**Kick-off: driverless low-lift pallet truck**

A public hospital-supply agency is tendering for trucks that carry pallets between goods-in, floor storage and dispatch in its regional stores. Staff now do this with hand trucks. We plan for 300 trucks a year.

**Load**
- 1,500 kg, centred 600 mm from the pallet's near end, and stacked up to 1,550 mm high including the pallet.
- Pallets 800 x 1,200 and 1,000 x 1,200, entered from the short side. Openings are 100 mm high. The centre block is 145 mm wide, and the outer blocks of the narrower pallet are 100 mm wide.
- Lift the pallet at least 90 mm clear of the floor, within 5 s.

**Travel**
- At least 1.2 m/s laden. Drive on 3% ramps, and hold there without power.
- Indoors, 5 to 35 °C, on sealed concrete with gentle dips and humps of 8 mm across the truck's width.
- No more than 1,800 long, 1,050 wide and 2,100 high. Turn within a radius of 1,550 mm.
- At most 450 kg, so that truck and load may use the stores' 2,000 kg goods lifts.
- It finds its way without marks or wires in the floor, with a view all round over its load.

**Power**
- 48 V, and 6 hours between charges at a mean draw of 300 W.
- It charges itself at the agency's existing docks. Their two sprung contacts are 64 mm apart and 100 mm above the floor.

**People and upkeep**
- Staff walk in the same aisles: ISO 3691-4 applies.
- The agency's own technicians change the battery and the load wheels on site, with hand tools.

**Our means**
We cut, fold, machine, weld and coat metal, and assemble electrics. Regular suppliers give us castings, forgings, mouldings, formed plastics, extrusions, springs, gears, rubber, circuit boards, hydraulics and drives.

## Design

**What the pallet asks of the truck**

The load weighs 14.7 kN. The brief allows 450 kg for the truck, which rules out a counterbalanced one. With 1,150 of fork in a length of 1,800, ballast could sit at most about 600 behind the front axle, and would have to weigh 1,500 x 630/600 = 1,575 kg. So wheels must stand under the pallet, inside the forks.

The openings set the forks. They are 160 wide and 550 over both. That leaves 42 beside the centre block and 25 beside each outer block, or 22 at the pivot pins' heads. Lowered, their tops are at 85. A lift of 120 brings them to 205, and the pallet 105 clear of the floor.

With the forks up, the wheelbase is 1,096, and the load stands 894 behind the drive wheel. The load wheels take 1,500 x 894/1,096 = 1,224 kg, or 6 kN a fork. One roller in each fork would carry 612 kg of its rated 700 before any share of the truck. Two on a pivoted bogie halve that, and share it on uneven floor.

**Raising both ends of a fork together**

The heel and the tip must rise alike. A cylinder at each tip would need hoses along the forks and a flow divider, and a 5% error in its split leaves one fork 6 mm low. I use one cylinder at the heel. Behind each fork, a rocker tied to the chassis by a drag link pushes a rod, which swings the wheel link down.

With about 115 kg of frame and linkage, the ram lifts 1,615 x 9.81 = 15.8 kN. On a 50 plunger that is 81 bar. Dry bushes and the seal may bring it to about 106, an estimate to be tested. The relief valve is set at 115. The pump's 3.5 L/min moves the plunger at 30 mm/s, so the stroke takes 4 s. A check valve holds the load.

The rod is worst off with the forks down: 6 kN x 140/32 = 26 kN. Two lined bushes of 20 x 20 in its front eye see 33 MPa. At the knee, two of 25 x 25 see 21 on average, and more at their edges. All linkage pivots run dry in such bushes, on 42CrMo4 pins. A turnbuckle in each drag link levels its fork.

**Forks and their guides**

Each fork is a channel folded from 6 mm S355. A compact load at the rated centre bends it by 7.36 kN x 640 x 118/758 = 0.73 kN m. The rod's reaction pulls about 38 below the section's centroid and adds 0.99. Together, 1.72 kN m on 11,300 mm³ and 26 kN on 1,600 mm² give about 168 MPa, against a yield of 355. Fatigue at the heel's welds has yet to be worked out, for a number of lifts that the agency must give.

The frame slides on two chromed columns of 35, in bushes 390 apart. Welding would pull fixed guides out of line. So the guide tubes are set into the finished frame with screws, and the columns stand in slots and are clamped after the frame has run up and down.

**One wheel that drives and steers**

The load rollers don't steer, so the nose has to move sideways. A fixed differential pair there would scrub. One 230 wheel that turns 90° each way lets the truck pivot about its rollers. Its nose corner then sweeps about 1,330 with the forks up and 1,380 with them down.

On a 3% ramp with 2% rolling resistance, 1,890 kg needs 927 N, or 107 N m at the wheel. A 4.8 N m motor through 26:1 gives 115 continuously and 330 at its peak. At 3,000 rpm the truck does 1.39 m/s. The 12 N m spring-applied brake holds 2.7 kN at the tread; the ramp asks 556 N.

The motor stands upright on the steering axis, bolted to the fixed half of the slewing ring, so its cables never turn. The price is that 90° of steering rolls the wheel 3.5°, about 7 mm, which the controller must take out.

The wheel carries about 7.1 kN at most, even if the truck's whole weight is counted on it. Turning it on the spot takes about 0.6 x 7,100 x 0.075/4 = 80 N m. The steering motor gives 46 x 5 x 0.92 = 212 N m at 90° a second.

**Grip on an uneven floor**

Rigid casters beside the drive wheel would lift it off over a dip. I keep the drive wheel rigid and spring the casters, at about 470 N each on level floor, with 10 of travel down and 15 up.

**A chassis that stays true round the drive**

A 20 mm S355 drive plate carries ring, cylinder and casters, over a 12 mm floor plate, with an 8 mm wall and two webs between. Welding moves such plates, so the ring's and steering motor's seats are cut in the welded base. The upper wall and the folded bulkhead follow. That wall bridges the plate's middle, to keep later welds away from the seats.

At 300 a year, laser-cut and folded steel, with turned pins and tubes, needs no tools of its own. The exception is the hood. Its bevels and swept groove suit vacuum-formed ABS, which takes one male tool.

**Seeing over the load, and low across the nose**

A 1,550 load stands 1,655 high when raised. The navigation lidar looks out above 1,838, from a steel post with an aluminium mast in it.

Two safety scanners at the nose corners scan at 185. A groove in the hood, swept back 20° to each side, lets each look across the nose. A contact edge runs round the bumper. The forks have only a photoelectric sensor in each tip, so the safety controller allows 0.3 m/s with the forks leading. Someone beside their beams could still be pinned. Person detection as wide as the load has to be worked out for that end; until then, the forks may lead only where staff are kept out.

**Power and moving cables**

A 48 V, 40 Ah battery holds 1,920 Wh, or 6.4 hours at 300 W. Copper charging plates sit in the nose, 64 apart at 100 high, and stay dead away from the dock.

Only the fork sensors' leads flex. Each hangs in a U behind the heel that sinks 60 over the stroke, then runs past the linkage in a steel conduit. The post's leads drop inside its tubes.

**Building and servicing it**

Casters and drive unit go up from below. The cylinder goes in, the fork frame follows from behind, and the columns drop through it. Pump, drives, motors, panel and battery come next, then back cover, post, bumper, scanners and hood.

For service, the hood comes off with four screws, and the battery is held by a retainer with two more. With the forks up, the rollers hang below them, and their axles are held by set screws.

**Check against the brief**

- 1,500 kg at 600: to be tested. By the sums above, the rollers carry 324 of their 700 kg each, with the truck's share, and the forks stay under yield. Not shown are the rod bushes, whose liner's limit is missing, and the ram: 106 bar is a guess, only 9 under the relief valve. With more friction, the valve must be set higher.
- Pallet fit: met in size, with 15 over the forks and 22 at the narrowest side; whether the truck steers itself in that closely is to be tested.
- 90 clear of the floor: met, 105. Within 5 s: met, 4 s at the pump's rated flow.
- 1.2 m/s: met with up to 15° of steering, at 1.39; whether 1.0 will do in tighter curves must be asked of the agency. The 3% ramp: met by calculation, holding with ample reserve, and driving with 107 of the peak 330 N m. Against the continuous 115 that is close, on a guessed rolling resistance, so the motor's heat on the longest ramp has to be worked out.
- Dips and humps of 8: met, with 10 and 15 of caster travel.
- Size: met, 1,625 x 944 x 1,870. Turning radius: met, about 1,380 at worst.
- 450 kg: 390 estimated, about 402 with 60 Ah; to be weighed.
- View over the load: met, by about 180. Finding its way without marks: to be tested in a store.
- 5 to 35 °C: to be tested, with the drives warm under the closed hood.
- 6 hours: not met over the battery's life. Only a new one that is run flat gives 6.4, and ageing will use up that margin. The battery must be 60 Ah: aged to 80% and with a fifth in reserve, it gives 2,880 x 0.8 x 0.8/300 = 6.1. Room for it has to be found: built as densely, it takes 16.5 litres instead of 11, so the nose, its hood and its cables have to be laid out anew round it.
- Dock contacts: met in height and spacing. The plates lie 59 behind the contact edge's front, so we must ask how far the docks' contacts reach; docking itself is to be tested.
- ISO 3691-4: not met with the forks leading among staff; the rest to be tested, with stopping distances and scanner fields.
- Site service: to be tested; the battery weighs 24 kg, or about 36 at 60 Ah, a lift for two, and the truck must be jacked up to free a roller. Four screw stands must then hold both forks off the fitter's hands, at about 145 under the heels and 175 under the tips. Each is rated 500 kg, more than the whole truck, and its head is 170 wide, to reach across both flanges of a fork. Every store gets a set with its first truck.

These weak spots stay open:

- Friction decides which overload the relief valve refuses: about 1,640 kg at the 106 bar guessed, but up to 2,190 without any. A load sensor that stops the lift must be added.
- Edge pressure in the knee bushes may reach 35 to 66 MPa, and needs the liner's limit and a wear test.
- With the forks down, only 14 is left under the wheel links' hubs. A hump of 8 and a 3% ramp's crest leave about 2, so the forks must be raised a little for travel.
- The truck rests on three points, since the casters are soft. The truck's own weight, centred by estimate 200 behind the drive wheel, draws the common centre of gravity forward to (1,500 x 894 + 390 x 200)/1,890 = 751 behind that wheel. The support there is 195 x 751/1,096 = 134 to each side, and the centre, taken at the load's own height, lies 880 high. That allows 0.15 g sideways. At 45° of steering, the worst angle, 1.39 m/s would take 1.39²/(2 x 1.096) = 0.88 m/s², or 0.09 g, and a 3% slope across the truck 0.03 more. So the safety controller must allow only 1.0 m/s beyond 15° of steering, which keeps curves under 0.05 g. A tilt test must be made.

**Open points, not yet in the model that follows**

- Holding up its release: person detection at the fork end, the larger battery, the load sensor, the speed limit in curves, the raising of the forks for travel, and the screw stands.

design.py (build123d, millimetres) builds the pieces and their assembly, and ends with product, the parts list, where each made piece names the folder of its shop programs. Its other words: bodies: what moves as one, the first standing still; joins: how the copies of a body hold; joints: a tree, each at 0 in the pose drawn; stops: copies that meet at the end of a range; loops: pins that close a linkage; couples: gears, screws, belts and cables; rolls: how it runs on the floor; springs: their two ends; cables: drawn only; order: each copy with the way it comes from, and how far; show: about six seconds of the product at work; along: threaded on before the wire is fixed; carries: the load of its use; yearly: how many are made in a year; spec: the ratings, loads, sizes and flows of such a product; drives: what moves each axis; tools: tool points with their payload; unit: two parts of one bought reducer or screw. Part 1 of 5:

FILE: design.py
"""Driverless low-lift pallet truck for 1,500 kg. The nose points to -y, the forks to +y; y = 0 is the back of the bulkhead."""

import functools
import math

from build123d import *


# ---- Body
BODY_HALF, BODY_TOP, SEAM, NOSE = 390, 657, -130, -422  # SEAM: where the hood meets the bulkhead
SIDE_TAPER, NOSE_SWEEP, CORNER_R, CROWN_R = 5, 6, 120, 2000
ARCH_T, ARCH_BEVEL = 8, (38, 45)
FLOOR_Z, FLOOR_T, FLOOR_HALF, FLOOR_NOSE, FLOOR_CORNER_R = 30, 12, 440, -448, 190
FLOOR_EDGE_R, FLOOR_SINK = 2, 0.5  # on its corners, and under the bumper screws' threads
DECK_Z, DECK_T, DECK_BACK, DECK_NOSE, TONGUE_HALF = 307, 20, -108, -392, 110
WALL_T, WEB_X, WEB_FRONT = 8, 150, -372
LEVER_SILL = 50  # of the lower wall's slots, clear of the bell cranks with the forks down
WALL_RELIEF = (215, 4)  # the upper wall bridges the deck's middle, so that no weld comes near the machined seats
FLOOR_TOP, DECK_TOP, INNER_HALF, CEILING = FLOOR_Z + FLOOR_T, DECK_Z + DECK_T, BODY_HALF - ARCH_T, BODY_TOP - ARCH_T
SKIRT_T, SKIRT_TOP = 4, 165
EDGE_BREAK = 0.25  # on cut edges that a hand meets: long plates are chamfered, long bent pieces brushed, and small ones tumbled
SMALL_HOLE = 25  # up to this size a screw, pin, switch or grommet covers a hole's rim
COVER_T, COVER_GAP, COVER_HOLE, COVER_TAB = 4, 1.5, 8, (28, 30)  # the wide holes take up the welding tolerance
COVER_HOLES = [(s * (INNER_HALF - COVER_TAB[0] / 2), z) for s in (-1, 1) for z in (100, 330, 520)]
GROOVE_NOSE, GROOVE_SWEEP = -404, 20  # the waist groove deepens toward the corners, so that both scanners look along it across the nose
WAIST_SWEEPS = [[NOSE_SWEEP], [NOSE_SWEEP, 6.3, 7.2], [GROOVE_SWEEP] * 3, [GROOVE_SWEEP, 19.7, 18.5], [8.6, 6.7, NOSE_SWEEP]]  # through the blend of each of the lower rows
# Hood rows: height at the seam, height at the nose, half width, nose, length of the blend at that crease
HOOD_ROWS = [(150, 150, BODY_HALF, NOSE, 0), (171, 171, BODY_HALF, NOSE, 4.5), (180, 180, BODY_HALF, GROOVE_NOSE, 3), (202, 202, BODY_HALF, GROOVE_NOSE, 8), (254, 254, BODY_HALF, -421, 11), (612, 566, BODY_HALF, -400, 12), (BODY_TOP, 645, 352, -348, 15)]
HOOD_WALL, HOOD_GAP, HOOD_HOLE, HOOD_COLLAR_T, HOOD_CROWN = 3.3, 1, 10.5, 1.6, (60, 0.5)  # HOOD_CROWN: width and rise of the top's rim
NOTCH_X, NOTCH_Y, NOTCH_TOP, NOTCH_R = 395, (-340, -224), 240, 62.5
RECESS, RECESS_SILL, RECESS_DEPTH, RECESS_FLANK = [(340, 228, 80), (148, 530, 80)], 268, 2.5, 22  # RECESS: its corners in the plane that touches the crowned nose
STRIP_Z, STRIP_SIZE = 406, (28, 220, 9)  # the light strip in the nose
STRIP_HOLES, STRIP_WAY_D, STRIP_GLAND = [(0, -90), (0, 90)], 8, 10
TAB_T, TAB_LENGTH, TAB_HOLE, TAB_Z = 6, 36, 22, (200, 560)
REST_T, REST_HALF, REST_REACH, REST_SLOT, REST_FOOT = 6, (75, 40), 146, 38, (10, 3)  # steel under the stop button
BUMPER_HALF, BUMPER_NOSE, BUMPER_CORNER_R, BUMPER_BACK = 452, -455, 150, -10
BUMPER_Z, BUMPER_T, BAND_Z, EDGE_T = 53, 4, 26, 20
EDGE_WAY = (-160, 47)  # where the contact edge's cable passes band and skirt
BUMPER_HOLES = [(s * x, y) for s in (-1, 1) for x, y in ((420, -40), (420, -190), (225, -423))]
PORT_HALF, PORT_Z, PORT_FACE, PORT_T, PORT_PITCH = 70, (65, 135), -414, 14, 64  # charging port
DOCK_Z, CONTACT_SIZE, CONTACT_T, CONTACT_SINK = 148, (50, 40), 4, 2
CONTACT_POST_D, CONTACT_WAY_D, CONTACT_FLOAT, CONTACT_FLANGE, CONTACT_NUT, LUG_T = 12, 12.5, 0.2, (18, 3), 4.7, 1

# ---- Steered drive unit
STEER_Y, STEER_RANGE = -262, 90
WHEEL_D, WHEEL_W, WHEEL_BOLT_CIRCLE = 230, 75, 80
MOTOR_TEETH_R, IDLER_X, BEVEL_R, CROWN_WHEEL_R = 14, 66, 10, 70  # pitch radii inside the gearbox; IDLER_X: where the idler's axis stands
INPUT_BORE, INPUT_L, INPUT_KEY, INPUT_KEYWAY = 14, 26, (5, 20), (3, 2.3)  # the motor's pinion; DIN 6885 key: width, length; depth in shaft and hub
INPUT_WASHER, INPUT_SCREW, INPUT_GAP, INPUT_WELL = (20, 5.3, 1.5), (5, 12), 0.5, (23, 6)  # the shaft ends short, so that its screw draws the pinion against the shoulder
RING_Z, RING_H, RING_BORE, RING_RACE, RING_SPIGOT = 274, 28, 150, 200, 160
RING_INNER_CIRCLE, RING_OUTER_CIRCLE, MOTOR_CIRCLE, BRAKE_CIRCLE = 176, 222, 132, 102
MODULE, RING_TEETH, PINION_TEETH, BACKLASH, GEAR_W, PINION_AZIMUTH = 2.5, 100, 20, 0.1, 24, 150
PINION_BORE, PINION_HUB_D, PINION_HUB, KEY, KEY_L, KEYWAY_TO = 19, 38, 16, 6, 32, 12.3
GEARMOTOR_SPIGOT, GEARMOTOR_CIRCLE = 60, 85
RING_SEAT_D, RING_SEAT_Z, GEARMOTOR_SEAT_D, GEARMOTOR_Z = 206, DECK_Z + 3, 102, DECK_TOP - 1  # faced from above, in the welded base frame
MOTOR_Z, MOTOR_TOP, MOTOR_SPIGOT, BRAKE_SPIGOT, BRAKE_H, FLANGE_T = 292, 468, 95, 60, 40, 10  # the motor stands still on the slewing ring's inner half
STOP_Z, STOP_T, STOP_R, HOME_Z = 244, 12, 129, 266

# ---- Sprung casters
CASTER_X, CASTER_Y, CASTER_D, CASTER_W, CASTER_TRAIL, CASTER_H = 266, -296, 100, 40, 30, 128
CASTER_DROOP, CASTER_BUMP = 10, 15  # the guide screw is the stop below, the deck above
SLEEVE_D, SLEEVE_BORE, SLEEVE_Z, SLEEVE_FLANGE, SLEEVE_PITCH = 60, 47, 146, (84, 10), 64
CASTER_BUSH, CASTER_BUSH_Z = (50, 45, 20), (SLEEVE_Z, 262)  # ISO 3547: outside, bore, length
PLUNGER_D, PLUNGER_BORE, PLUNGER_TOP, SPRING_Z, GUIDE_SCREW_Z = 44.95, 36, DECK_Z - CASTER_BUMP, 212, 194
CASTER_SPRING = dict(wire=5.5, outer=34, active_coils=10, free_length=107, fitted_length=DECK_Z - SPRING_Z)  # 470 N on a level floor

# ---- Fork frame; its heights hold with the forks down
LIFT = 120
FORK_X, FORK_W, FORK_H, FORK_T, FORK_R, FORK_TOP = 195, 160, 60, 6, 8, 85
FORK_TAPER, FORK_TIP, TIP_HALF, TIP_T, TIP_BOTTOM, TIP_SENSOR_Z = 1020, 1150, 38, 5, 45, 63
FORK_RELIEF = 1  # between the bends and the top's neck, in the seam to the tip band
FORK_BELLY, FORK_WINDOW, WINDOW_HALF = (660, 900, 17), (712, 990), 49  # knee and rollers rise into the window
HEEL_BACK, HEEL_T, HEEL_HALF = -8, 10, 285
HEEL_STOP_Y, HEEL_STOP_W, HEEL_STOP_H = 32, 120, 50  # what the pallet meets
YOKE_Z, HEAD_Z, YOKE_T, YOKE_FRONT, GUIDE_Z = 150, 450, 20, -102, (100, 520)
CHEEK_X, CHEEK_T, GUSSET_X, RIB_T = (FORK_W - FORK_T) / 2, 15, 62, 10  # a cheek in line with each flange of a fork
RIB_X = FORK_X + CHEEK_X
COLUMN_X, COLUMN_Y, COLUMN_D, COLUMN_HOLE = 322, -66, 35, 35.5
COLUMN_FLOAT, COLUMN_SEAT, COLUMN_WELL_D = 3, (56, 50, 12), 32  # the columns slide in slots to suit the fork frame, and are then clamped
GUIDE_D, GUIDE_BORE, GUIDE_BUSH = 55, 37, (39, 35.08, 30)  # ISO 3547, as fitted: outside, bore, length
GUIDE_EYE, GUIDE_EYE_PLAY, GUIDE_GROOVE, GUIDE_SCREW, GUIDE_SCREW_ANGLE = 80, 0.6, (12, 1), (8, 12), 45  # the tubes go into the yokes after welding, and so stay straight and round
RAM_D, BARREL_D, BARREL_Z, BARREL_FLANGE, RAM_PORT_Z = 50, 68, (250, 440), 14, 362
RAM_SEAT_D, RAM_COLLAR_D = 20, 18  # the ram floats under the yoke, so that the columns alone guide it
RAM_HOLES = [(x, COLUMN_Y + y) for x in (-44, 44) for y in (-24, 24)]
CONDUIT_X, CONDUIT_D, CONDUIT_WALL, CONDUIT_R, CONDUIT_END, CONDUIT_GROMMET_L = 133, 8, 1, 24, 1087, 8  # it carries the tip sensor's lead past the linkage
CONDUIT_JOGGLES = ((30, 15), (990, 45))  # over to the fork's inner flange, and from there to the sensor: start and angle
FORK_WAY, CLIP_Z, CLIP_REACH = (105, 420), (230, 400), 15
LOOP_X, LOOP_CLIP_Z = 165, 392  # where each fork's cable hangs in a U between heel plate and wall
HEEL_FRONT, FORK_UNDER, FORK_BOTTOM = HEEL_BACK - HEEL_T, FORK_TOP - FORK_T, FORK_TOP - FORK_H

# ---- Linkage; with these lengths the forks stay level within 0.5
ROCKER_AXIS, LEVER, CRANK, BELL_ANGLE, CRANK_SCREW_ANGLE = (-62, 100), 180, 47, 72, 110
ROCKER_TUBE_D, ROCKER_AXLE_D, CRANK_T, CHEEK_SCREW_ANGLE = 42, 25, 12, 180
DRAG_LENGTH, LUG_Y, ROD_LENGTH, ROD_T, EYE_R, EYE_D, EYE_HALF = 150, -215, 825, 20, 18, 32, 20.5
STUD_D, STUD_LENGTH, TURNBUCKLE, LOCK_NUT = 16, 50, (24, 75), 8  # DIN 1479 M16; 10 each way on a drag link sets its fork's rollers 10 up or down
LINK_AXIS, LINK_ARM, LINK_KNEE, KNEE_ANGLE, KNEE_LUG_T = (750, 32), 140, 34, 105, 15
LINK_BAR, LINK_BAR_AT = (20, 30), (30, 7)  # it takes the knee lugs' torque out to the arms
KNEE_SCREW_ANGLE, PIVOT_SCREW_ANGLE = 180, 225  # clear of the fork's top and of the floor
ARM_X, ARM_T, HUB_D, BOSS_L, ROD_TUBE_D, ROD_TUBE_HALF, ROD_GUSSET = 54, 12, 30, 10, 35, 27, 40
HUB_END_D = 36  # round its bushes the hub alone holds the rod's thrust; its waist clears the rod's tube
PIN_D, ROD_PIN_D, PLAY, FLAT_W, FLAT_DEPTH, SET_SCREW = 20, 25, 0.04, 7, 1, (6, 8)
PIN_COLLAR, PIN_HEAD, PIN_RELIEF, PIN_PULLER = 3, 3, (2, 0.3), (6, 10)  # the head stops, clocks and draws each pin
END_PLAY = 1  # at each end of a tube between welded cheeks
HUB_HALF = FORK_W / 2 - FORK_T - BOSS_L - END_PLAY
CRANK_X, KNEE_LUG_X, LINK_BAR_HALF = EYE_HALF + END_PLAY + CRANK_T / 2, ROD_TUBE_HALF + END_PLAY + KNEE_LUG_T / 2, ARM_X - ARM_T / 2
LINERS, LINER_PRESS = {20: 23, 25: 28}, 0.04  # ISO 3547 wrapped bushes: bore and H7 seat; their oversize on the seat
EYE_BUSH_L, KNEE_BUSH_L = 20, 25  # two in each eye; the rod's 26 kN gives 33 MPa in its front eye and 21 at the knee
ROLLER_D, ROLLER_W, ROLLER_PITCH, BOGIE_X, BOGIE_T, BOGIE_SIZE = 80, 70, 104, 42, 10, (140, 40)
BEARING_D, BEARING_W, RACE_D = 47, 14, 28.6  # 6204-2RS

# ---- Pallet flap
FLAP_AXIS, FLAP_HALF, FLAP_Y, FLAP_T, FLAP_Z, FLAP_PIN_D = (13, 628), 90, 22, 2, (130, 650), 6
FLAP_WAIST, FLAP_JOGGLE, FLAP_JOGGLE_Z, FLAP_JOGGLE_ANGLE = 470, 28, 250, 40  # its lower part stands out, for travel at the switch
FLAP_SPRING_Z, FLAP_SWITCH, FLAP_SWITCH_GAP, FLAP_WAY_Z, FLAP_BRACKET_HOLES = 560, (30, 465), 11, 606, [(-50, 628), (50, 628)]
FLAP_CLIP = (5, 11, 0.7)  # DIN 6799: groove, outside, thickness
FLAP_SPRING = dict(wire=1.6, outer=13, active_coils=6, free_length=28, fitted_length=FLAP_Y)

# ---- Post
POST_Y, POST_W, POST_WALL, POST_TOP, POST_FLANGE = -68, 90, 5, 1335, (170, 116, 10)
POST_HOLES = [(x, POST_Y + y) for x in (-67, 67) for y in (-38, 38)]
POST_WAY_D, WAY_D, PLUG_WAY_D, PAD_T, SHEET_T, BRACKET_T = 60, 11, 18, 12, 3, 4  # PLUG_WAY_D passes an M12, RJ45 or USB plug
MAST_W, MAST_Z, MAST_SLOT, MAST_BORE, CLAMP_Z = 60, 1185, 15, 26, (1208, 1312)
HEAD_HALF, HEAD_Y, HEAD_Z_RANGE, HEAD_WALL_Y, HEAD_LIP_Z = 66, (-218, -25), (1690, 1808), -170, 1766
HEAD_GAP, CAMERA_GAP, HEAD_SCREW_Z = 0.5, 0.3, (1714, 1776)  # the cover lifts off the floor, which stays on the mast
LIDAR_Y, LIDAR_CIRCLE, LIDAR_SPACER, HEIGHT = -146, 48, 12, 1870
EYE_CAMERA, EYE_CAMERA_TILT, HEAD_LAMP = (-206, 1722), 25, (-112, 1718)
PLUG_D, PLUG_L, EYE_SOCKET_X, EYE_PLUG_SLOT = 15, 45, 20, (24, 1724)  # a straight M12 plug; the camera's comes down a slot in the head's front wall
SPOT_AXIS, SPOT_TILT, SPOT_HALF, SIGNAL_Z, SHELF_Z, SOUNDER_Y = (-252, 1324), 25, 39, 1254, 1135, -205
CAMERA_Z, ANTENNA_Z, ANTENNA_LENGTH = 1020, 885, 165
SCREEN_SIZE, SCREEN_CENTRE, SCREEN_TILT, SCREEN_BRACKET_Z, VESA = (236, 170, 35), (-172, 833), 20, 950, 75  # VESA 75
POST_FRONT, HEAD_TOP = POST_Y - POST_W / 2, HEAD_Z_RANGE[1]

# ---- Devices on the body
SCANNER_X, SCANNER_Y, SCANNER_HALF, SCANNER_HOLES = 420, -285, 30, [(x, y) for x in (-22, 22) for y in (-22, 22)]  # inside the bumper's steel
SCANNER_Z, SCANNER_WINDOW, SCANNER_H = 150, (24, 46), 92  # it scans 185 above the floor, under the 200 of ISO 3691-4
LEVEL_T, LEVEL_GAP, LEVEL_SCREWS = 4, 10, [(0, -42), (-19, 42), (19, 42)]  # its plate stands between nuts on three screws, which set pitch and roll
SHELF_T, SHELF_HALF, SHELF_NECK, SHELF_ROOT, SHELF_RIB = 8, 56, -292, 326, 16  # the shelf passes through the skirt, onto a rib
SHELF_TOP = SCANNER_Z - LEVEL_T - LEVEL_GAP
GUARD_Y, GUARD_X, GUARD_TOP, SCANNER_WAY, SCANNER_GLAND = (-312, -226), (320, 372), 252, 10, 6  # shuts the notch behind each scanner
STOP_BUTTON_Y, SIDE_LAMP, ISOLATOR_X, START_X, KEY_X, BUTTON_HOLE = -240, (-62, 568), -228, -116, 228, 22.5
BATTERY_X, BATTERY_Y, BATTERY_H, TRAY_H, RETAINER_HOLES = (120, 330), (-348, -138), 250, 32, (185, 265)
PACK_X, PACK_Y, PACK_Z, PACK_PITCH = -328, -178, 203, 76  # power pack
LIFT_SWITCH_X, SWITCH_GAP, EAR_T = 95, 2, 4
PANEL_Y, PANEL_X, PANEL_TOP, PANEL_T, PANEL_FOOT = -240, (-355, -105), 592, 4, 36
PANEL_FEET, PANEL_STAY = [(x, PANEL_Y - 26) for x in (-330, -205, -130)], (-178, 578)
BOARD_AT, BOARD_SIZE, BOARD_T, BOARD_LIFT = (-262, 398), (160, 100), 1.6, 8
BOARD_HOLES = [(x * (BOARD_SIZE[0] / 2 - 5), y * (BOARD_SIZE[1] / 2 - 5)) for x in (-1, 0, 1) for y in (-1, 1)]
BOARD_OUTPUTS = ["pump", "valve", "right lamp", "spot", "signal", "marker", "sounder", "left lamp"]
BOARD_INPUTS = ["right tip", "dock", "flap", "down", "up", "home", "left tip", "CAN"]
PLUG_X, PLUG_Y = (-62, -47, -32, -17, 17, 32, 47, 62), 41
BOARD_PLUGS = {"supply": (71, 16)} | {name: (x, s * PLUG_Y) for s, row in ((1, BOARD_OUTPUTS), (-1, BOARD_INPUTS)) for name, x in zip(row, PLUG_X)}
# Cased units: carrier, middle, width, height, depth, sockets on top, below and in front
UNITS = {
    "Traction drive": ("wall", (-315, 480), 110, 160, 46, (3, 0, 4)),
    "Steering drive": ("wall", (-222, 480), 66, 140, 38, (2, 1, 4)),
    "Main contactor": ("wall", (-42, 470), 64, 70, 42, (1, 1, 2)),
    "Main fuse": ("wall", (38, 480), 34, 80, 34, (1, 1, 0)),
    "Control fuse": ("wall", (73, 520), 32, 44, 28, (1, 1, 1)),
    "Bus block": ("wall", (-42, 560), 110, 30, 42, (3, 1, 3)),
    "Precharge relay": ("wall", (69, 614), 44, 24, 30, (0, 0, 3)),
    "Navigation computer": ("panel", (-262, 520), 150, 96, 44, (0, 0, 8)),
    "Safety controller": ("panel", (-145, 505), 66, 100, 60, (4, 0, 12)),
    "Radio switch": ("panel", (-140, 392), 60, 76, 28, (0, 0, 8)),
    "Converter": ("deck", (-105, -354), 105, 40, 32, (0, 0, 7)),
    "Fused terminals": ("deck", (-253, -322), 96, 24, 30, (0, 0, 6)),
    "Inertial sensor": ("deck", (85, -358), 34, 26, 16, (0, 0, 1)),
}

CLEARANCE = {3: 3.4, 4: 4.5, 5: 5.5, 6: 6.6, 8: 9, 10: 11, 12: 13.5}
PITCH = {3: 0.5, 4: 0.7, 5: 0.8, 6: 1, 8: 1.25, 10: 1.5, 12: 1.75, 16: 2}
X, Y, Z = Vector(1, 0, 0), Vector(0, 1, 0), Vector(0, 0, 1)
SIDES = (-1, 1)
CUT = Mode.SUBTRACT


# ================================================================ Drawing aids


def sin(a):
    return math.sin(math.radians(a))


def cos(a):
    return math.cos(math.radians(a))


def tan(a):
    return math.tan(math.radians(a))


def polar(r, angle):
    return Vector(r * cos(angle), r * sin(angle))


def bearing_of(v):
    return math.degrees(math.atan2(v.Y, v.X))


def circle_of(d, count, start=0):
    return [(p.X, p.Y) for p in (polar(d / 2, start + 360 * k / count) for k in range(count))]


def facing(point, way):
    """A place at point whose z runs along way."""
    return Plane(point, z_dir=way).location


def rect(x0, x1, y0, y1, r=0, mode=Mode.ADD):
    with Locations(((x0 + x1) / 2, (y0 + y1) / 2)):
        if r:
            RectangleRounded(abs(x1 - x0), abs(y1 - y0), r, mode=mode)
        else:
            Rectangle(abs(x1 - x0), abs(y1 - y0), mode=mode)


def holes(points, d):
    with Locations(*points):
        Circle(d / 2, mode=CUT)


def polygon(corners):
    """A face through corners (u, v); a third number rounds the corner."""
    with BuildSketch(mode=Mode.PRIVATE) as sketch:
        Polygon(*[c[:2] for c in corners], align=None)
        for corner in corners:
            if len(corner) > 2 and corner[2]:
                fillet(sketch.vertices().sort_by_distance(corner[:2])[0], corner[2])
    return sketch.sketch.face()


def mirrored(corners):
    """The corners of a right half, followed by those of the left."""
    return [*corners, *[(-c[0], *c[1:]) for c in reversed(corners)]]


def inset(line, wall):
    """The points of a line, moved to its left by wall."""
    points = [Vector(*p[:2]) for p in line]
    ways = [(b - a).normalized() for a, b in zip(points, points[1:])]
    normals = [Vector(-w.Y, w.X) for w in (ways[0], *ways, ways[-1])]
    return [p + (m + n) * (wall / (1 + m.dot(n))) for p, m, n in zip(points, normals, normals[1:])]


def folded(line, t, r=None):
    """The section of a sheet that lies on the left of line; r is the inside radius, unless a corner gives the line's own."""
    near, far = [], []
    for k, (p, q) in enumerate(zip(line, inset(line, t))):
        own = other = 0
        if 0 < k < len(line) - 1:
            a, b, c = (Vector(*v[:2]) for v in line[k - 1 : k + 2])
            left = (b - a).cross(c - b).Z > 0
            own = p[2] if len(p) > 2 else (r or t) + t * left
            other = own - t if left else own + t
        near.append((*p[:2], own))
        far.append((q.X, q.Y, other))
    return polygon(near + far[::-1])


def lobed(*eyes):
    """The face that a band round the eyes (u, v, r) encloses, anticlockwise."""
    centres = [Vector(*e[:2]) for e in eyes]
    ahead = [*range(1, len(eyes)), 0]
    leave = [bearing_of(centres[j] - centres[k]) - math.degrees(math.acos((eyes[k][2] - eyes[j][2]) / (centres[j] - centres[k]).length)) for k, j in enumerate(ahead)]
    edges = []
    for k, j in enumerate(ahead):
        sweep_angle = (leave[k] - leave[k - 1]) % 360
        edges.append(Edge.make_three_point_arc(*(centres[k] + polar(eyes[k][2], leave[k - 1] + sweep_angle * f) for f in (0, 0.5, 1))))
        edges.append(Edge.make_line(centres[k] + polar(eyes[k][2], leave[k]), centres[j] + polar(eyes[j][2], leave[k])))
    return Face(Wire(edges))


def toothed(teeth):
    """An involute spur gear of 20 degrees, with a tooth on +x."""
    pitch_r = MODULE * teeth / 2
    base, root, tip = pitch_r * cos(20), pitch_r - 1.25 * MODULE, pitch_r + MODULE

    def half_angle(r):
        pressure = math.acos(min(base / r, 1))
        return math.degrees((math.pi * MODULE / 2 - BACKLASH) / (2 * pitch_r) + tan(20) - math.radians(20) - math.tan(pressure) + pressure)

    start, edges = max(base, root), []
    for k in range(teeth):
        mid = 360 * k / teeth
        flanks = [[polar(r, mid + side * half_angle(r)) for r in (start, (start + tip) / 2, tip)] for side in SIDES]
        feet = [polar(root, mid + side * half_angle(root)) for side in SIDES]
        edges += [Edge.make_three_point_arc(*flank) for flank in flanks]
        edges += [Edge.make_line(foot, flank[0]) for foot, flank in zip(feet, flanks) if base > root]
        edges.append(Edge.make_three_point_arc(flanks[0][2], polar(tip, mid), flanks[1][2]))
        edges.append(Edge.make_three_point_arc(feet[1], polar(root, mid + 180 / teeth), polar(root, mid + 360 / teeth - half_angle(root))))
    return Face(Wire(edges))


def block(x0, x1, y0, y1, z0, z1, r=0, mode=Mode.ADD):
    """A box between these faces, its upright edges rounded by r."""
    extrude(Pos(0, 0, z0) * polygon([(x0, y0, r), (x1, y0, r), (x1, y1, r), (x0, y1, r)]), z1 - z0, dir=Z, mode=mode)


def barrel(start, way, d, length, mode=Mode.ADD):
    add(Solid.make_cylinder(d / 2, length, Plane(start, z_dir=way)), mode=mode)


def drill(points, way, d, depth):
    add([Solid.make_cylinder(d / 2, depth, Plane(p, z_dir=way)) for p in points], mode=CUT)


def tap(point, way, d, depth):
    """A blind thread, with its core hole three pitches deeper."""
    drill([point], way, d, depth)
    drill([point], way, round(d - PITCH[d] + 0.01, 1), depth + 3 * PITCH[d])


def set_screw_hole(eye, angle, wall):
    """The thread that leads to a pin's eye (y, z), from this side of a plate at x = 0."""
    drill([(0, *eye)], (0, cos(angle), sin(angle)), SET_SCREW[0], wall + 1)


def countersink(point, way, d):
    """The seat of an ISO 10642 head."""
    add(Solid.make_cone(1.12 * d, d / 2, 0.62 * d, Plane(point, z_dir=way)), mode=CUT)


def deburred(blank, t, flange_end=None):
    """A sheet with the cut edges of both its faces broken, but for small holes, and the plane where its flanges end beside its web."""
    with BuildPart() as sheet:
        add(blank)
        normals = {}
        for face in sheet.faces():
            for edge in face.edges():
                normals.setdefault(edge, []).append(face.normal_at(edge @ 0.5))
        square = [edge for edge, ways in normals.items() if abs(ways[0].dot(ways[-1])) < 0.1 and abs(edge.length - t) > 0.01]
        rims = [edge for edge in square if not edge.is_closed or 2 * edge.radius > SMALL_HOLE]
        chamfer([edge for edge in rims if not (flange_end and flange_end.contains(edge @ 0.5))], EDGE_BREAK)
    return sheet.part


def turned(profile, plane=Plane.XY, mode=Mode.ADD):
    """A profile of (radius, height), turned about the plane's normal."""
    revolve(plane * (Plane.XZ * polygon(profile)), Axis(plane.origin, plane.z_dir), mode=mode)


def plan(half, nose, back, taper=SIDE_TAPER, corner=CORNER_R, seam=SEAM, swept=NOSE_SWEEP):
    """The body's outline from above: from the back on the left, round the crowned nose, to the back on the right."""
    crown = CROWN_R * sin(NOSE_SWEEP) / sin(swept)
    apex = nose - crown * (1 / cos(swept) - 1)
    x = (half - (seam - apex) * tan(taper)) / (1 - tan(taper) * tan(swept))
    y, rear = apex + x * tan(swept), half + (back - seam) * tan(taper)
    return [(-rear, back), (-x, y, corner), (0, apex, crown), (x, y, corner), (rear, back)]


def crossing(a, from_a, b, from_b):
    """The point at these distances from a and b, on the right of the way from a to b."""
    gap = (b - a).length
    return a + polar(from_a, bearing_of(b - a) - math.degrees(math.acos((from_a**2 + gap**2 - from_b**2) / (2 * from_a * gap))))


# ================================================================ Places that follow from the sizes

# The linkage with the forks up, as (y, z)
ROCKER_PIVOT, LINK_PIVOT = (Vector(y, z + LIFT) for y, z in (ROCKER_AXIS, LINK_AXIS))
LINK_DROOP = math.degrees(math.asin((LINK_PIVOT.Y - ROLLER_D / 2) / LINK_ARM))
BOGIE_PIVOT = LINK_PIVOT + polar(LINK_ARM, -LINK_DROOP)
KNEE_PIN = LINK_PIVOT + polar(LINK_KNEE, KNEE_ANGLE - LINK_DROOP)
CRANK_PIN = crossing(ROCKER_PIVOT, CRANK, KNEE_PIN, ROD_LENGTH)
LEVER_ANGLE = bearing_of(CRANK_PIN - ROCKER_PIVOT) - BELL_ANGLE
LEVER_PIN = ROCKER_PIVOT + polar(LEVER, LEVER_ANGLE)
LUG_PIN = Vector(LUG_Y, LEVER_PIN.Y + math.sqrt(DRAG_LENGTH**2 - (LUG_Y - LEVER_PIN.X) ** 2))

STEER_AXIS = Vector(0, STEER_Y)
PINION_AXIS = STEER_AXIS + polar(MODULE * (RING_TEETH + PINION_TEETH) / 2, PINION_AZIMUTH)
RING_HOLES = [(x, STEER_Y + y) for x, y in circle_of(RING_INNER_CIRCLE, 8, 22.5)]
GEARMOTOR_HOLES = [(PINION_AXIS.X + x, PINION_AXIS.Y + y) for x, y in circle_of(GEARMOTOR_CIRCLE, 4, 45)]
CASTERS = [(s * CASTER_X, CASTER_Y) for s in SIDES]
SLEEVE_HOLES = [(x * SLEEVE_PITCH / 2, y * SLEEVE_PITCH / 2) for x in SIDES for y in SIDES]
CASTER_HOLES = [(cx + x, cy + y) for cx, cy in CASTERS for x, y in SLEEVE_HOLES]
COLUMNS = [(s * COLUMN_X, COLUMN_Y) for s in SIDES]
CLAMP_HOLES = [(s * MAST_SLOT, z) for s in SIDES for z in CLAMP_Z]
MAST_PORTS = [(x * MAST_SLOT, y * MAST_SLOT) for x in SIDES for y in SIDES]
LIDAR_HOLES = circle_of(LIDAR_CIRCLE, 3, 90)
BATTERY_TOP = DECK_TOP + SHEET_T + BATTERY_H
LIFT_SWITCH_Z = [HEAD_Z + YOKE_T / 2 + up for up in (0, LIFT)]
CARRIERS = {"wall": Plane.XZ.offset(-SEAM), "panel": Plane.XZ.offset(PANEL_T - PANEL_Y), "deck": Plane.XY.offset(DECK_TOP)}
SCREEN_BACK = Pos(0, *SCREEN_CENTRE) * Rot(90 - SCREEN_TILT, 0, 0)
# Each hood tab lies against the hood's inside; its z points outward
TABS = [Plane((s * (BODY_HALF - HOOD_WALL / cos(SIDE_TAPER)), SEAM, z), (-s * sin(SIDE_TAPER), -cos(SIDE_TAPER), 0), (s * cos(SIDE_TAPER), -sin(SIDE_TAPER), 0)).location for s in SIDES for z in TAB_Z]


def unit_ears(name):
    """The screw holes of a cased unit, about its own middle."""
    w, h = UNITS[name][2:4]
    return [(x * (w / 2 - 5), y * (h / 2 + 6)) for x in SIDES for y in SIDES if w > 80 or x == y]


def unit_holes(carrier):
    return [(at[0] + x, at[1] + y) for name, (on, at, *_) in UNITS.items() if on == carrier for x, y in unit_ears(name)]


def unit_sockets(name):
    """Each socket of a cased unit and the way that it faces: those on top, those below, those in front."""
    w, h, depth, (top, bottom, front) = UNITS[name][2:]
    above = [(1, top // 2, out) for out in (0.6, 0.3)] if top > 3 else [(1, top, 0.6)]
    sockets = [(Vector(w * ((k + 0.5) / n - 0.5), s * h / 2, depth * out), Y * s) for s, n, out in (*above, (-1, bottom, 0.6)) for k in range(n)]
    rows = 2 if front > 4 and h > 60 else 1
    each = front // rows
    along, across, size = (X, Y, (w, h)) if w > h else (Y, X, (h, w))
    return sockets + [(along * size[0] * ((k + 0.5) / each - 0.5) + across * size[1] * ((row + 0.5) / rows - 0.5) + Z * depth, Z) for row in range(rows) for k in range(each)]


def unit_place(name):
    return CARRIERS[UNITS[name][0]].location * Pos(*UNITS[name][1])


# ================================================================ Hood


def hood_sections(wall):
    """For each crease of the hood, three planes through its blend, each with the outline that lies in it."""
    seam_z = HOOD_ROWS[-1][0]
    sides = inset([(r[2], r[0]) for r in HOOD_ROWS] + [(0, seam_z)], wall)
    noses = inset([(-r[3], r[1]) for r in HOOD_ROWS] + [(-SEAM, seam_z)], wall)

    def blend(line, k, t):
        if k == 0:
            return line[0]
        turn = bearing_of(line[k + 1] - line[k]) - bearing_of(line[k] - line[k - 1])
        a, b = (line[k] + (line[j] - line[k]).normalized() * (HOOD_ROWS[k][4] - wall * tan(turn / 2)) for j in (k - 1, k + 1))
        return a * (1 - t) ** 2 + line[k] * (2 * t * (1 - t)) + b * t**2

    def section(side, front, corner=CORNER_R, swept=NOSE_SWEEP):
        run = Vector(0, front.X + SEAM, side.Y - front.Y)
        return Plane((0, SEAM, side.Y), X, X.cross(run)), plan(side.X, -run.length, 15, corner=corner - wall, seam=0, swept=swept)

    def outline(k, n, t):
        """In the waist the planes are level, and the flanks sweep back as the groove deepens."""
        side, front = blend(sides, k, t), blend(noses, k, t)
        if k >= len(WAIST_SWEEPS):
            return section(side, front)
        z = front.Y + (wall / 10 if k > 2 else 0)  # keeps the wall even where the corners overhang
        return section(Vector(side.X, z), Vector(front.X, z), swept=WAIST_SWEEPS[k][n])

    steps = [(0,), *[(0, 0.5, 1)] * (len(HOOD_ROWS) - 2), (0, 0.35, 0.7)]
    top = section(*(line[-2] + (line[-1] - line[-2]).normalized() * HOOD_CROWN[0] + Y * HOOD_CROWN[1] for line in (sides, noses)), CORNER_R - HOOD_CROWN[0])
    return [[outline(k, n, t) for n, t in enumerate(ts)] for k, ts in enumerate(steps)] + [[top]]


NOSE_FOOT, NOSE_BROW = (Vector(0, row[3], row[1]) for row in HOOD_ROWS[-3:-1])
NOSE_FACE = Plane(NOSE_FOOT - (NOSE_BROW - NOSE_FOOT).normalized() * NOSE_FOOT.Z, X, X.cross(NOSE_BROW - NOSE_FOOT))


@functools.cache
def hood_body(wall):
    """The hood as a solid, wall inside its skin, running on past its back and lower edge."""
    creases = [[plane * polygon(corners) for plane, corners in crease] for crease in hood_sections(wall)]
    with BuildPart() as body:
        for below, crease in zip(creases, creases[1:]):
            loft([below[-1], crease[0]], ruled=True, clean=False)
            if len(crease) > 1:
                loft(crease, clean=False)
    with BuildPart() as recess:  # the shallow trapezoid in the nose
        for deep in (-1, 30):
            with BuildSketch(NOSE_FACE.offset(-deep)):
                add(polygon([*mirrored(RECESS), (0, RECESS_SILL, 1000)]))
                offset(amount=wall / sin(RECESS_FLANK) - deep / tan(RECESS_FLANK))
        loft()
        add(Pos(0, RECESS_DEPTH, 0) * body.part, mode=CUT)
    return body.part - recess.part


STOP_BUTTON = hood_sections(0)[-1][-1][0].location * Pos(0, STOP_BUTTON_Y - SEAM)
HOOD_UNDER = hood_sections(HOOD_WALL)[-1][-1][0]
STRIP = Pos(0, RECESS_DEPTH) * NOSE_FACE.location * Pos(0, STRIP_Z)


def make_hood():
    with BuildPart() as hood:
        add(hood_body(0))
        add(hood_body(HOOD_WALL), mode=CUT)
        block(-500, 500, -500, SEAM - HOOD_GAP, SKIRT_TOP + HOOD_GAP, 700, mode=Mode.INTERSECT)
        with BuildSketch(Plane.XZ.offset(-NOTCH_Y[0])):  # a notch for each scanner
            with Locations(*[(s * NOTCH_X, NOTCH_TOP - NOTCH_R * 2) for s in SIDES]):
                SlotOverall(4 * NOTCH_R, 2 * NOTCH_R, rotation=90)
        extrude(amount=NOTCH_Y[0] - NOTCH_Y[1], mode=CUT)
        for tab in TABS:
            drill([(tab * Pos(TAB_HOLE, 0, -1)).position], Plane(tab).z_dir, HOOD_HOLE, 6)
        drill([(STOP_BUTTON * Pos(0, 0, -8)).position], Plane(STOP_BUTTON).z_dir, BUTTON_HOLE, 10)
        for points, d in ((STRIP_HOLES, CLEARANCE[5]), ([(0, 0)], STRIP_WAY_D)):
            drill([(STRIP * Pos(x, y, 1)).position for x, y in points], -NOSE_FACE.z_dir, d, 6)
    return hood.part


def make_hood_rest():
    """A fork from the wall, parallel to the hood's top; its rubber feet take a blow on the stop button."""
    (wide, narrow), button = REST_HALF, STOP_BUTTON_Y - SEAM
    root = (REST_T + REST_FOOT[1]) * HOOD_UNDER.z_dir.Y / HOOD_UNDER.z_dir.Z
    with BuildPart() as rest:
        with BuildSketch():
            add(polygon(mirrored([(wide, root), (wide, -15), (narrow, button + 45), (narrow, -REST_REACH, 8)])))
            rect(-REST_SLOT / 2, REST_SLOT / 2, -REST_REACH - REST_SLOT, button + REST_SLOT / 2 + 3, 15, CUT)
        extrude(amount=-REST_T)
    return rest.part


# ================================================================ Chassis weldment


def floor_plate_blank():
    with BuildPart() as plate:
        with BuildSketch() as outline:
            add(polygon(plan(FLOOR_HALF, FLOOR_NOSE, 0, 0, FLOOR_CORNER_R)))
            rect(-HEEL_HALF - 5, HEEL_HALF + 5, DECK_BACK - 2, 20, 8, CUT)
            fillet(outline.vertices().group_by(Axis.Y)[-1], FLOOR_EDGE_R)
            holes([(0, STEER_Y)], 2 * STOP_R + 10)
            rect(-16, 16, STEER_Y - STOP_R - 12, STEER_Y, 4, CUT)  # lets the steering's stop lug in
            holes(CASTERS, 172)
            holes(BUMPER_HOLES, 8)
            holes(COLUMNS, COLUMN_WELL_D)
            holes([(s * (PORT_HALF - 5), PORT_FACE + PORT_T / 2) for s in SIDES], CLEARANCE[6])
        extrude(amount=FLOOR_T)
    return plate.part


def make_floor_plate():
    with BuildPart() as plate:
        add(deburred(floor_plate_blank(), FLOOR_T))
        chamfer([plate.edges().filter_by(GeomType.CIRCLE).sort_by_distance(hole)[0] for hole in BUMPER_HOLES], FLOOR_SINK)
    return plate.part


def make_column_seat():
    with BuildPart() as seat:
        with BuildSketch():
            RectangleRounded(*COLUMN_SEAT[:2], 6)
            SlotCenterToCenter(2 * COLUMN_FLOAT, CLEARANCE[12], mode=CUT)
        extrude(amount=COLUMN_SEAT[2])
    return seat.part


def make_lower_wall():
    with BuildPart() as wall:
        with BuildSketch(Plane.XZ):
            rect(-INNER_HALF, INNER_HALF, FLOOR_TOP, DECK_Z)
            for s in SIDES:  # the levers pass here
                rect(s * (FORK_X - 38), s * (FORK_X + 42), LEVER_SILL, DECK_Z + 20, 8, CUT)
            holes([(PACK_X + s * PACK_PITCH / 2, PACK_Z) for s in SIDES], CLEARANCE[8])
        extrude(amount=-WALL_T)
    return wall.part


def make_upper_wall():
    with BuildPart() as wall:
        with BuildSketch(Plane.XZ):
            shoulder = inset(ARCH_LINE, ARCH_T)
            add(polygon(mirrored([(INNER_HALF, DECK_TOP), *[(p.X, p.Y, 14) for p in shoulder[1:3]]])))
            for left, right in ((-45, 45), (ISOLATOR_X - 45, START_X + 21)):  # ways for the post's and the switches' cables
                rect(left, right, CEILING - 54, BODY_TOP + 10, 8, CUT)
            rect(-WALL_RELIEF[0], WALL_RELIEF[0], DECK_Z, DECK_TOP + WALL_RELIEF[1], 3, CUT)
            holes([(0, RAM_PORT_Z)], 26)
            holes([(s * FORK_WAY[0], FORK_WAY[1]) for s in SIDES], WAY_D)
            holes([(LIFT_SWITCH_X, z) for z in LIFT_SWITCH_Z], 12)
            holes([*[(x, BATTERY_TOP + 24) for x in RETAINER_HOLES], PANEL_STAY], 6)
            holes(unit_holes("wall") + [(s * LOOP_X, LOOP_CLIP_Z) for s in SIDES], 4)
        extrude(amount=-WALL_T)
    return wall.part


def make_web():
    with BuildPart() as web:
        with BuildSketch(Plane.YZ):
            rect(WEB_FRONT, SEAM, FLOOR_TOP, DECK_Z)
            rect(WEB_FRONT + 40, SEAM - 60, FLOOR_TOP + 40, STOP_Z - 30, 20, CUT)
            rect(PINION_AXIS.Y - 36, PINION_AXIS.Y + 36, STOP_Z + STOP_T + 2, DECK_Z + 20, 6, CUT)  # room for the pinion; the welds end short of the bore over it
            holes([(STEER_Y, HOME_Z)], 12)
        extrude(amount=WALL_T / 2, both=True)
    return web.part


def make_steering_stop():
    with BuildPart() as stop:
        with BuildSketch():
            root, nose = WEB_X - WALL_T / 2, polar(STOP_R + 1, 20)
            add(polygon([(root, nose.Y + (root - nose.X) * tan(20)), (root, nose.Y + 42), (nose.X - 4, nose.Y + 16, 3), (nose.X, nose.Y, 1)]))
        extrude(amount=STOP_T / 2, both=True)
    return stop.part


def deck_blank():
    with BuildPart() as deck:
        with BuildSketch():
            add(polygon(plan(INNER_HALF - 4, DECK_NOSE, SEAM, corner=CORNER_R - 8)))
            add(polygon(mirrored([(INNER_HALF, SEAM), (INNER_HALF, -45), (354, -45), (354, DECK_BACK, 6), (TONGUE_HALF, DECK_BACK, 20), (TONGUE_HALF, HEEL_FRONT - 5, 10)])))
            add(polygon([(-400, SEAM), (-230, SEAM, 8), (-230, PACK_Y - 52, 8), (-400, PACK_Y - 52)]), mode=CUT)  # power pack and hose
            add(polygon([(400, SEAM), (348, SEAM, 8), (348, -190, 8), (400, -190)]), mode=CUT)
            for s in SIDES:  # cables from the nose
                rect(s * 164, s * 200, DECK_NOSE - 20, DECK_NOSE + 30, 8, CUT)
                rect(s * LOOP_X - 15, s * LOOP_X + 15, DECK_BACK - 10, 0, 8, CUT)  # the fork's cable hangs here
            rect(-BARREL_D / 2 - 0.5, BARREL_D / 2 + 0.5, COLUMN_Y - BARREL_D / 2 - 0.5, 40, BARREL_D / 2, CUT)  # the cylinder slides in from behind
            holes([STEER_AXIS], RING_SPIGOT)
            holes([PINION_AXIS], GEARMOTOR_SPIGOT)
            holes(RING_HOLES, CLEARANCE[8])
            holes(RAM_HOLES + CASTER_HOLES, 8)
            holes(GEARMOTOR_HOLES + PANEL_FEET, 6)
        extrude(amount=DECK_T)
    return deck.part


def make_deck():
    with BuildPart() as deck:
        add(deck_blank())
        drill([STEER_AXIS], Z, RING_SEAT_D, RING_SEAT_Z - DECK_Z)
        drill([PINION_AXIS + Z * DECK_T], -Z, GEARMOTOR_SEAT_D, DECK_TOP - GEARMOTOR_Z)
        for x, y in unit_holes("deck"):
            tap((x, y, DECK_T), -Z, 4, 9)
    return deck.part


def make_link_lug():
    with BuildPart() as lug:
        with BuildSketch(Plane.YZ):
            top = DECK_Z - LUG_PIN.Y
            add(polygon([(22, -22, 14), (22, 12, 4), (6, top), (-32, top), (-22, 8), (-22, -22, 14)]))  # its weld ends short of the steering motor's bore
            holes([(0, 0)], PIN_D)
        extrude(amount=CRANK_T / 2, both=True)
        set_screw_hole((0, 0), 180, 22)
    return lug.part


ARCH_LINE = mirrored([(BODY_HALF, FLOOR_TOP), (BODY_HALF, BODY_TOP - ARCH_BEVEL[1]), (BODY_HALF - ARCH_BEVEL[0], BODY_TOP)])


def bulkhead_blank():
    with BuildPart() as arch:
        extrude(Plane.XZ * folded(ARCH_LINE, ARCH_T, 10), -SEAM, dir=-Y)
        with BuildSketch(Plane.XY.offset(BODY_TOP)):
            for points, d in (([(0, POST_Y)], POST_WAY_D), (POST_HOLES, CLEARANCE[10]), (COLUMNS[:1], COLUMN_HOLE), ([(x, POST_Y) for x in (ISOLATOR_X, START_X, KEY_X)], BUTTON_HOLE)):
                with Locations(*points):
                    Circle(d / 2)
            with Locations(COLUMNS[1]):
                SlotCenterToCenter(2 * COLUMN_FLOAT, COLUMN_HOLE)
        extrude(amount=-ARCH_T, mode=CUT)
        y, z = SIDE_LAMP
        drill([(-BODY_HALF, y, z)], X, WAY_D, 2 * BODY_HALF)
        drill([(-BODY_HALF, y + s * 34, z) for s in SIDES], X, 4, 2 * BODY_HALF)
    return arch.part


def make_bulkhead():
    return deburred(bulkhead_blank(), ARCH_T)


def make_cover_tab():
    with BuildPart() as tab:
        with BuildSketch():
            RectangleRounded(*COVER_TAB, 3)
            holes([(0, 0)], 6)
        extrude(amount=TAB_T)
    return tab.part


def make_post_pad():
    with BuildPart() as pad:
        with BuildSketch():
            rect(-16, 16, SEAM + WALL_T - POST_Y, 52, 3)
            holes([(0, y - POST_Y) for _, y in POST_HOLES[:2]], 10)
        extrude(amount=-PAD_T)
    return pad.part


def on_skirt(s, y):
    """The plane of the skirt's straight side: x runs along it, y up from the floor."""
    return Plane((s * plan(BODY_HALF, NOSE, y)[-1][0], y), (sin(SIDE_TAPER), s * cos(SIDE_TAPER), 0), (s * cos(SIDE_TAPER), -sin(SIDE_TAPER), 0))


def skirt_blank():
    with BuildPart() as skirt:
        extrude(Pos(0, 0, FLOOR_TOP) * folded(plan(BODY_HALF, NOSE, SEAM - 0.5), SKIRT_T), SKIRT_TOP - FLOOR_TOP, dir=Z)
        with BuildSketch(Plane.XZ.offset(-NOSE)):
            rect(-PORT_HALF, PORT_HALF, *PORT_Z, 4)
            rect(-34, 34, PORT_Z[1] - 10, DOCK_Z + 10, 3)
        extrude(amount=-10, mode=CUT)
        with BuildSketch(on_skirt(-1, EDGE_WAY[0])):
            rect(-5, 5, 0, EDGE_WAY[1] + 4, 3)
        extrude(amount=-SKIRT_T, mode=CUT)
        for s in SIDES:  # a notch for each scanner's shelf
            with BuildSketch(on_skirt(s, SHELF_NECK)):
                rect(-s, s * (SCANNER_Y + SHELF_HALF - SHELF_NECK + 1), SHELF_TOP - SHELF_T, SKIRT_TOP)
            extrude(amount=-SKIRT_T, mode=CUT)
    return skirt.part


def make_skirt():
    return deburred(skirt_blank(), SKIRT_T)


def make_scanner_shelf():
    """Its neck lies in the skirt's notch; ahead of that it is welded along the skirt's outside."""
    with BuildPart() as shelf:
        with BuildSketch():
            rect(SHELF_ROOT, BUMPER_HALF, SCANNER_Y - SHELF_HALF, SCANNER_Y + SHELF_HALF, 10)
            with BuildSketch(mode=CUT):
                add(folded(plan(BODY_HALF, NOSE, SEAM), SHELF_T))
                rect(0, BODY_HALF, NOSE, SHELF_NECK, mode=Mode.INTERSECT)
            holes([(SCANNER_X + x, SCANNER_Y + y) for x, y in LEVEL_SCREWS], 6)
        extrude(amount=SHELF_T / 2, both=True)
    return shelf.part


def make_shelf_rib():
    """Stands on the floor plate, against the skirt's inside."""
    with BuildPart() as rib:
        with BuildSketch():
            rect(0, SHELF_RIB, FLOOR_TOP, SHELF_TOP - SHELF_T)
        extrude(amount=SHELF_T / 2, both=True)
    return rib.part


def make_scanner_plate():
    with BuildPart() as plate:
        with BuildSketch():
            RectangleRounded(2 * SCANNER_HALF, 2 * SHELF_HALF - 6, 8)
            holes(SCANNER_HOLES, CLEARANCE[4])
            holes(LEVEL_SCREWS, CLEARANCE[6])
        extrude(amount=-LEVEL_T)
    return plate.part


GUARD_RUN = Vector(GUARD_X[1] - GUARD_X[0], GUARD_Y[1] - GUARD_Y[0])


def make_notch_guard():
    """x runs along it from the scanner's middle, and y up from the scanner's base."""
    front, back = ((y - SCANNER_Y) / GUARD_RUN.normalized().Y for y in GUARD_Y)
    with BuildPart() as guard:
        with BuildSketch():
            rect(front, back, SHELF_TOP - SCANNER_Z, GUARD_TOP - SCANNER_Z, 6)
            holes([(0, SCANNER_WAY)], PLUG_WAY_D)
        extrude(amount=SKIRT_T / 2, both=True)
    return guard.part


def make_hood_tab():
    root = TAB_T * tan(SIDE_TAPER)
    with BuildPart() as tab:
        with BuildSketch():
            add(polygon([(root, -15), (TAB_LENGTH, -15, 6), (TAB_LENGTH, 15, 6), (root, 15)]))
            holes([(TAB_HOLE, 0)], 6)
        extrude(amount=-TAB_T)
    return tab.part


def make_battery_tray():
    w, d = (b - a + 2 * SHEET_T + 1 for a, b in (BATTERY_X, BATTERY_Y))
    with BuildPart() as tray:
        for plane, span, width in ((Plane.XZ, w, d), (Plane.YZ, d, w)):
            extrude(plane * folded([(-span / 2, TRAY_H), (-span / 2, 0), (span / 2, 0), (span / 2, TRAY_H)], SHEET_T), width / 2 - 2 * SHEET_T - 12, both=True)
    return tray.part

# ================================================================ Bumper, covers and brackets on the body


def bumper_line(grow=0):
    return plan(BUMPER_HALF + grow, BUMPER_NOSE - grow, BUMPER_BACK, 0, BUMPER_CORNER_R + grow)


def bumper_plate_blank():
    with BuildPart() as plate:
        with BuildSketch():
            add(polygon(bumper_line()))
            add(polygon(plan(BODY_HALF + 2, NOSE - 2, SEAM, corner=CORNER_R + 2)), mode=CUT)
            rect(-BODY_HALF - 2, BODY_HALF + 2, SEAM, 0, mode=CUT)
            with BuildSketch(mode=CUT):  # an open corner on each side, under the scanner
                add(polygon(bumper_line(-22)))
                add(polygon(mirrored([(470, -225), (470, -470), (275, -470), (275, -225)])[:4]), mode=Mode.INTERSECT)
                mirror(about=Plane.YZ)
            holes(BUMPER_HOLES, CLEARANCE[8])
        extrude(amount=BUMPER_T)
    return plate.part


def make_bumper_plate():
    return deburred(bumper_plate_blank(), BUMPER_T)


def bumper_band_blank():
    with BuildPart() as band:
        extrude(folded(bumper_line(), BUMPER_T), BUMPER_Z - BAND_Z, dir=Z)
        with BuildSketch(Plane.YZ.offset(-BUMPER_HALF)):
            rect(EDGE_WAY[0] - 5, EDGE_WAY[0] + 5, EDGE_WAY[1] - BAND_Z - 4, BUMPER_Z, 3)
        extrude(amount=BUMPER_T, mode=CUT)
    return band.part


def make_bumper_band():
    return deburred(bumper_band_blank(), BUMPER_T)


def tube(d, bore, length, edge=0.5):
    """A plain turned sleeve from z = 0, its outer ends chamfered."""
    with BuildPart() as sleeve:
        turned([(bore / 2, 0), (d / 2 - edge, 0), (d / 2, edge), (d / 2, length - edge), (d / 2 - edge, length), (bore / 2, length)])
    return sleeve.part


def top_hat(d, bore, length, flange_d, flange_t):
    """A sleeve from z = 0 with a flange on top; its screw is tightened on it, and not on what it passes through."""
    with BuildPart() as collar:
        turned([(bore / 2, 0), (d / 2 - 0.3, 0), (d / 2, 0.3), (d / 2, length), (flange_d / 2, length), (flange_d / 2, length + flange_t), (bore / 2, length + flange_t)])
    return collar.part


def make_hood_collar():
    return top_hat(HOOD_HOLE - 1.5, CLEARANCE[6], HOOD_WALL, 14, HOOD_COLLAR_T)


def make_bumper_spacer():
    return tube(16, CLEARANCE[8], BUMPER_Z - FLOOR_TOP)


def back_cover_blank():
    with BuildPart() as cover:
        with BuildSketch(Plane.XZ):
            add(polygon([(p.X, max(p.Y, FLOOR_TOP + 4), 10) for p in inset(ARCH_LINE, ARCH_T + COVER_GAP)]))
            for s in SIDES:  # a finger's room over the raised heel stop
                rect(s * (FORK_X - FORK_W / 2 - 5), s * (FORK_X + FORK_W / 2 + 5), 0, FORK_TOP + HEEL_STOP_H + LIFT + 25, 8, CUT)
            holes(COVER_HOLES, COVER_HOLE)
            holes(FLAP_BRACKET_HOLES + [(FLAP_SWITCH[0], FLAP_SWITCH[1] + s * 18) for s in SIDES], 4)
            holes([(0, FLAP_SPRING_Z)], SPIGOT_D)
            holes([(FLAP_SWITCH[0], FLAP_WAY_Z)], WAY_D)
        extrude(amount=COVER_T)
    return cover.part


def make_back_cover():
    return deburred(back_cover_blank(), COVER_T)


SPIGOT_D = 7.1  # the hole for an M4 clinch stand-off


def pallet_flap_blank():
    y, z = FLAP_AXIS
    back, (low, top), waist, out = FLAP_Y + FLAP_T, FLAP_Z, FLAP_WAIST, FLAP_Y + FLAP_JOGGLE
    with BuildPart() as flap:
        extrude(Pos(0, 0, waist) * folded([(FLAP_HALF, 0), (FLAP_HALF, back), (-FLAP_HALF, back), (-FLAP_HALF, 0)], FLAP_T), top - waist, dir=Z)
        with BuildSketch(Plane.YZ):  # the flanges clear the cover
            add(polygon([(0, waist), (13, waist), (5, z - 10), (5, top), (0, top)]))
            with Locations((y, z)):
                Circle(FLAP_PIN_D / 2 + 0.1)
        extrude(amount=FLAP_HALF, both=True, mode=CUT)
        line = [(FLAP_Y, waist), (FLAP_Y, FLAP_JOGGLE_Z), (out, FLAP_JOGGLE_Z - FLAP_JOGGLE / tan(FLAP_JOGGLE_ANGLE)), (out, low)]
        extrude(Plane.YZ * folded(line, FLAP_T), FLAP_HALF - 2 * FLAP_T, both=True)
        fillet(flap.edges().filter_by(Axis.Y).group_by(Axis.Z)[0], 15)
        drill([(0, FLAP_Y, FLAP_SPRING_Z)], Y, 6, FLAP_T)
    return flap.part


def make_pallet_flap():
    return deburred(pallet_flap_blank(), FLAP_T, Plane.XY.offset(FLAP_WAIST))


def make_flap_bracket():
    y, z = FLAP_AXIS
    half, reach = FLAP_HALF - 2 * FLAP_T - 0.5, FLAP_Y - 2.5
    with BuildPart() as bracket:
        extrude(Pos(0, 0, z - 12) * folded([(-half, reach), (-half, 0), (half, 0), (half, reach)], FLAP_T), 24, dir=Z)
        drill([(-half, y, z)], X, FLAP_PIN_D + 0.2, 2 * half)
        drill([(x, 0, h) for x, h in FLAP_BRACKET_HOLES], Y, CLEARANCE[4], FLAP_T)
    return bracket.part


def make_battery_retainer():
    with BuildPart() as retainer:
        extrude(Plane.YZ * folded([(-70, 0), (0, 0), (0, 36)], SKIRT_T), 60, both=True)
        drill([(x - sum(RETAINER_HOLES) / 2, 0, 24) for x in RETAINER_HOLES], -Y, CLEARANCE[6], SKIRT_T)
    return retainer.part
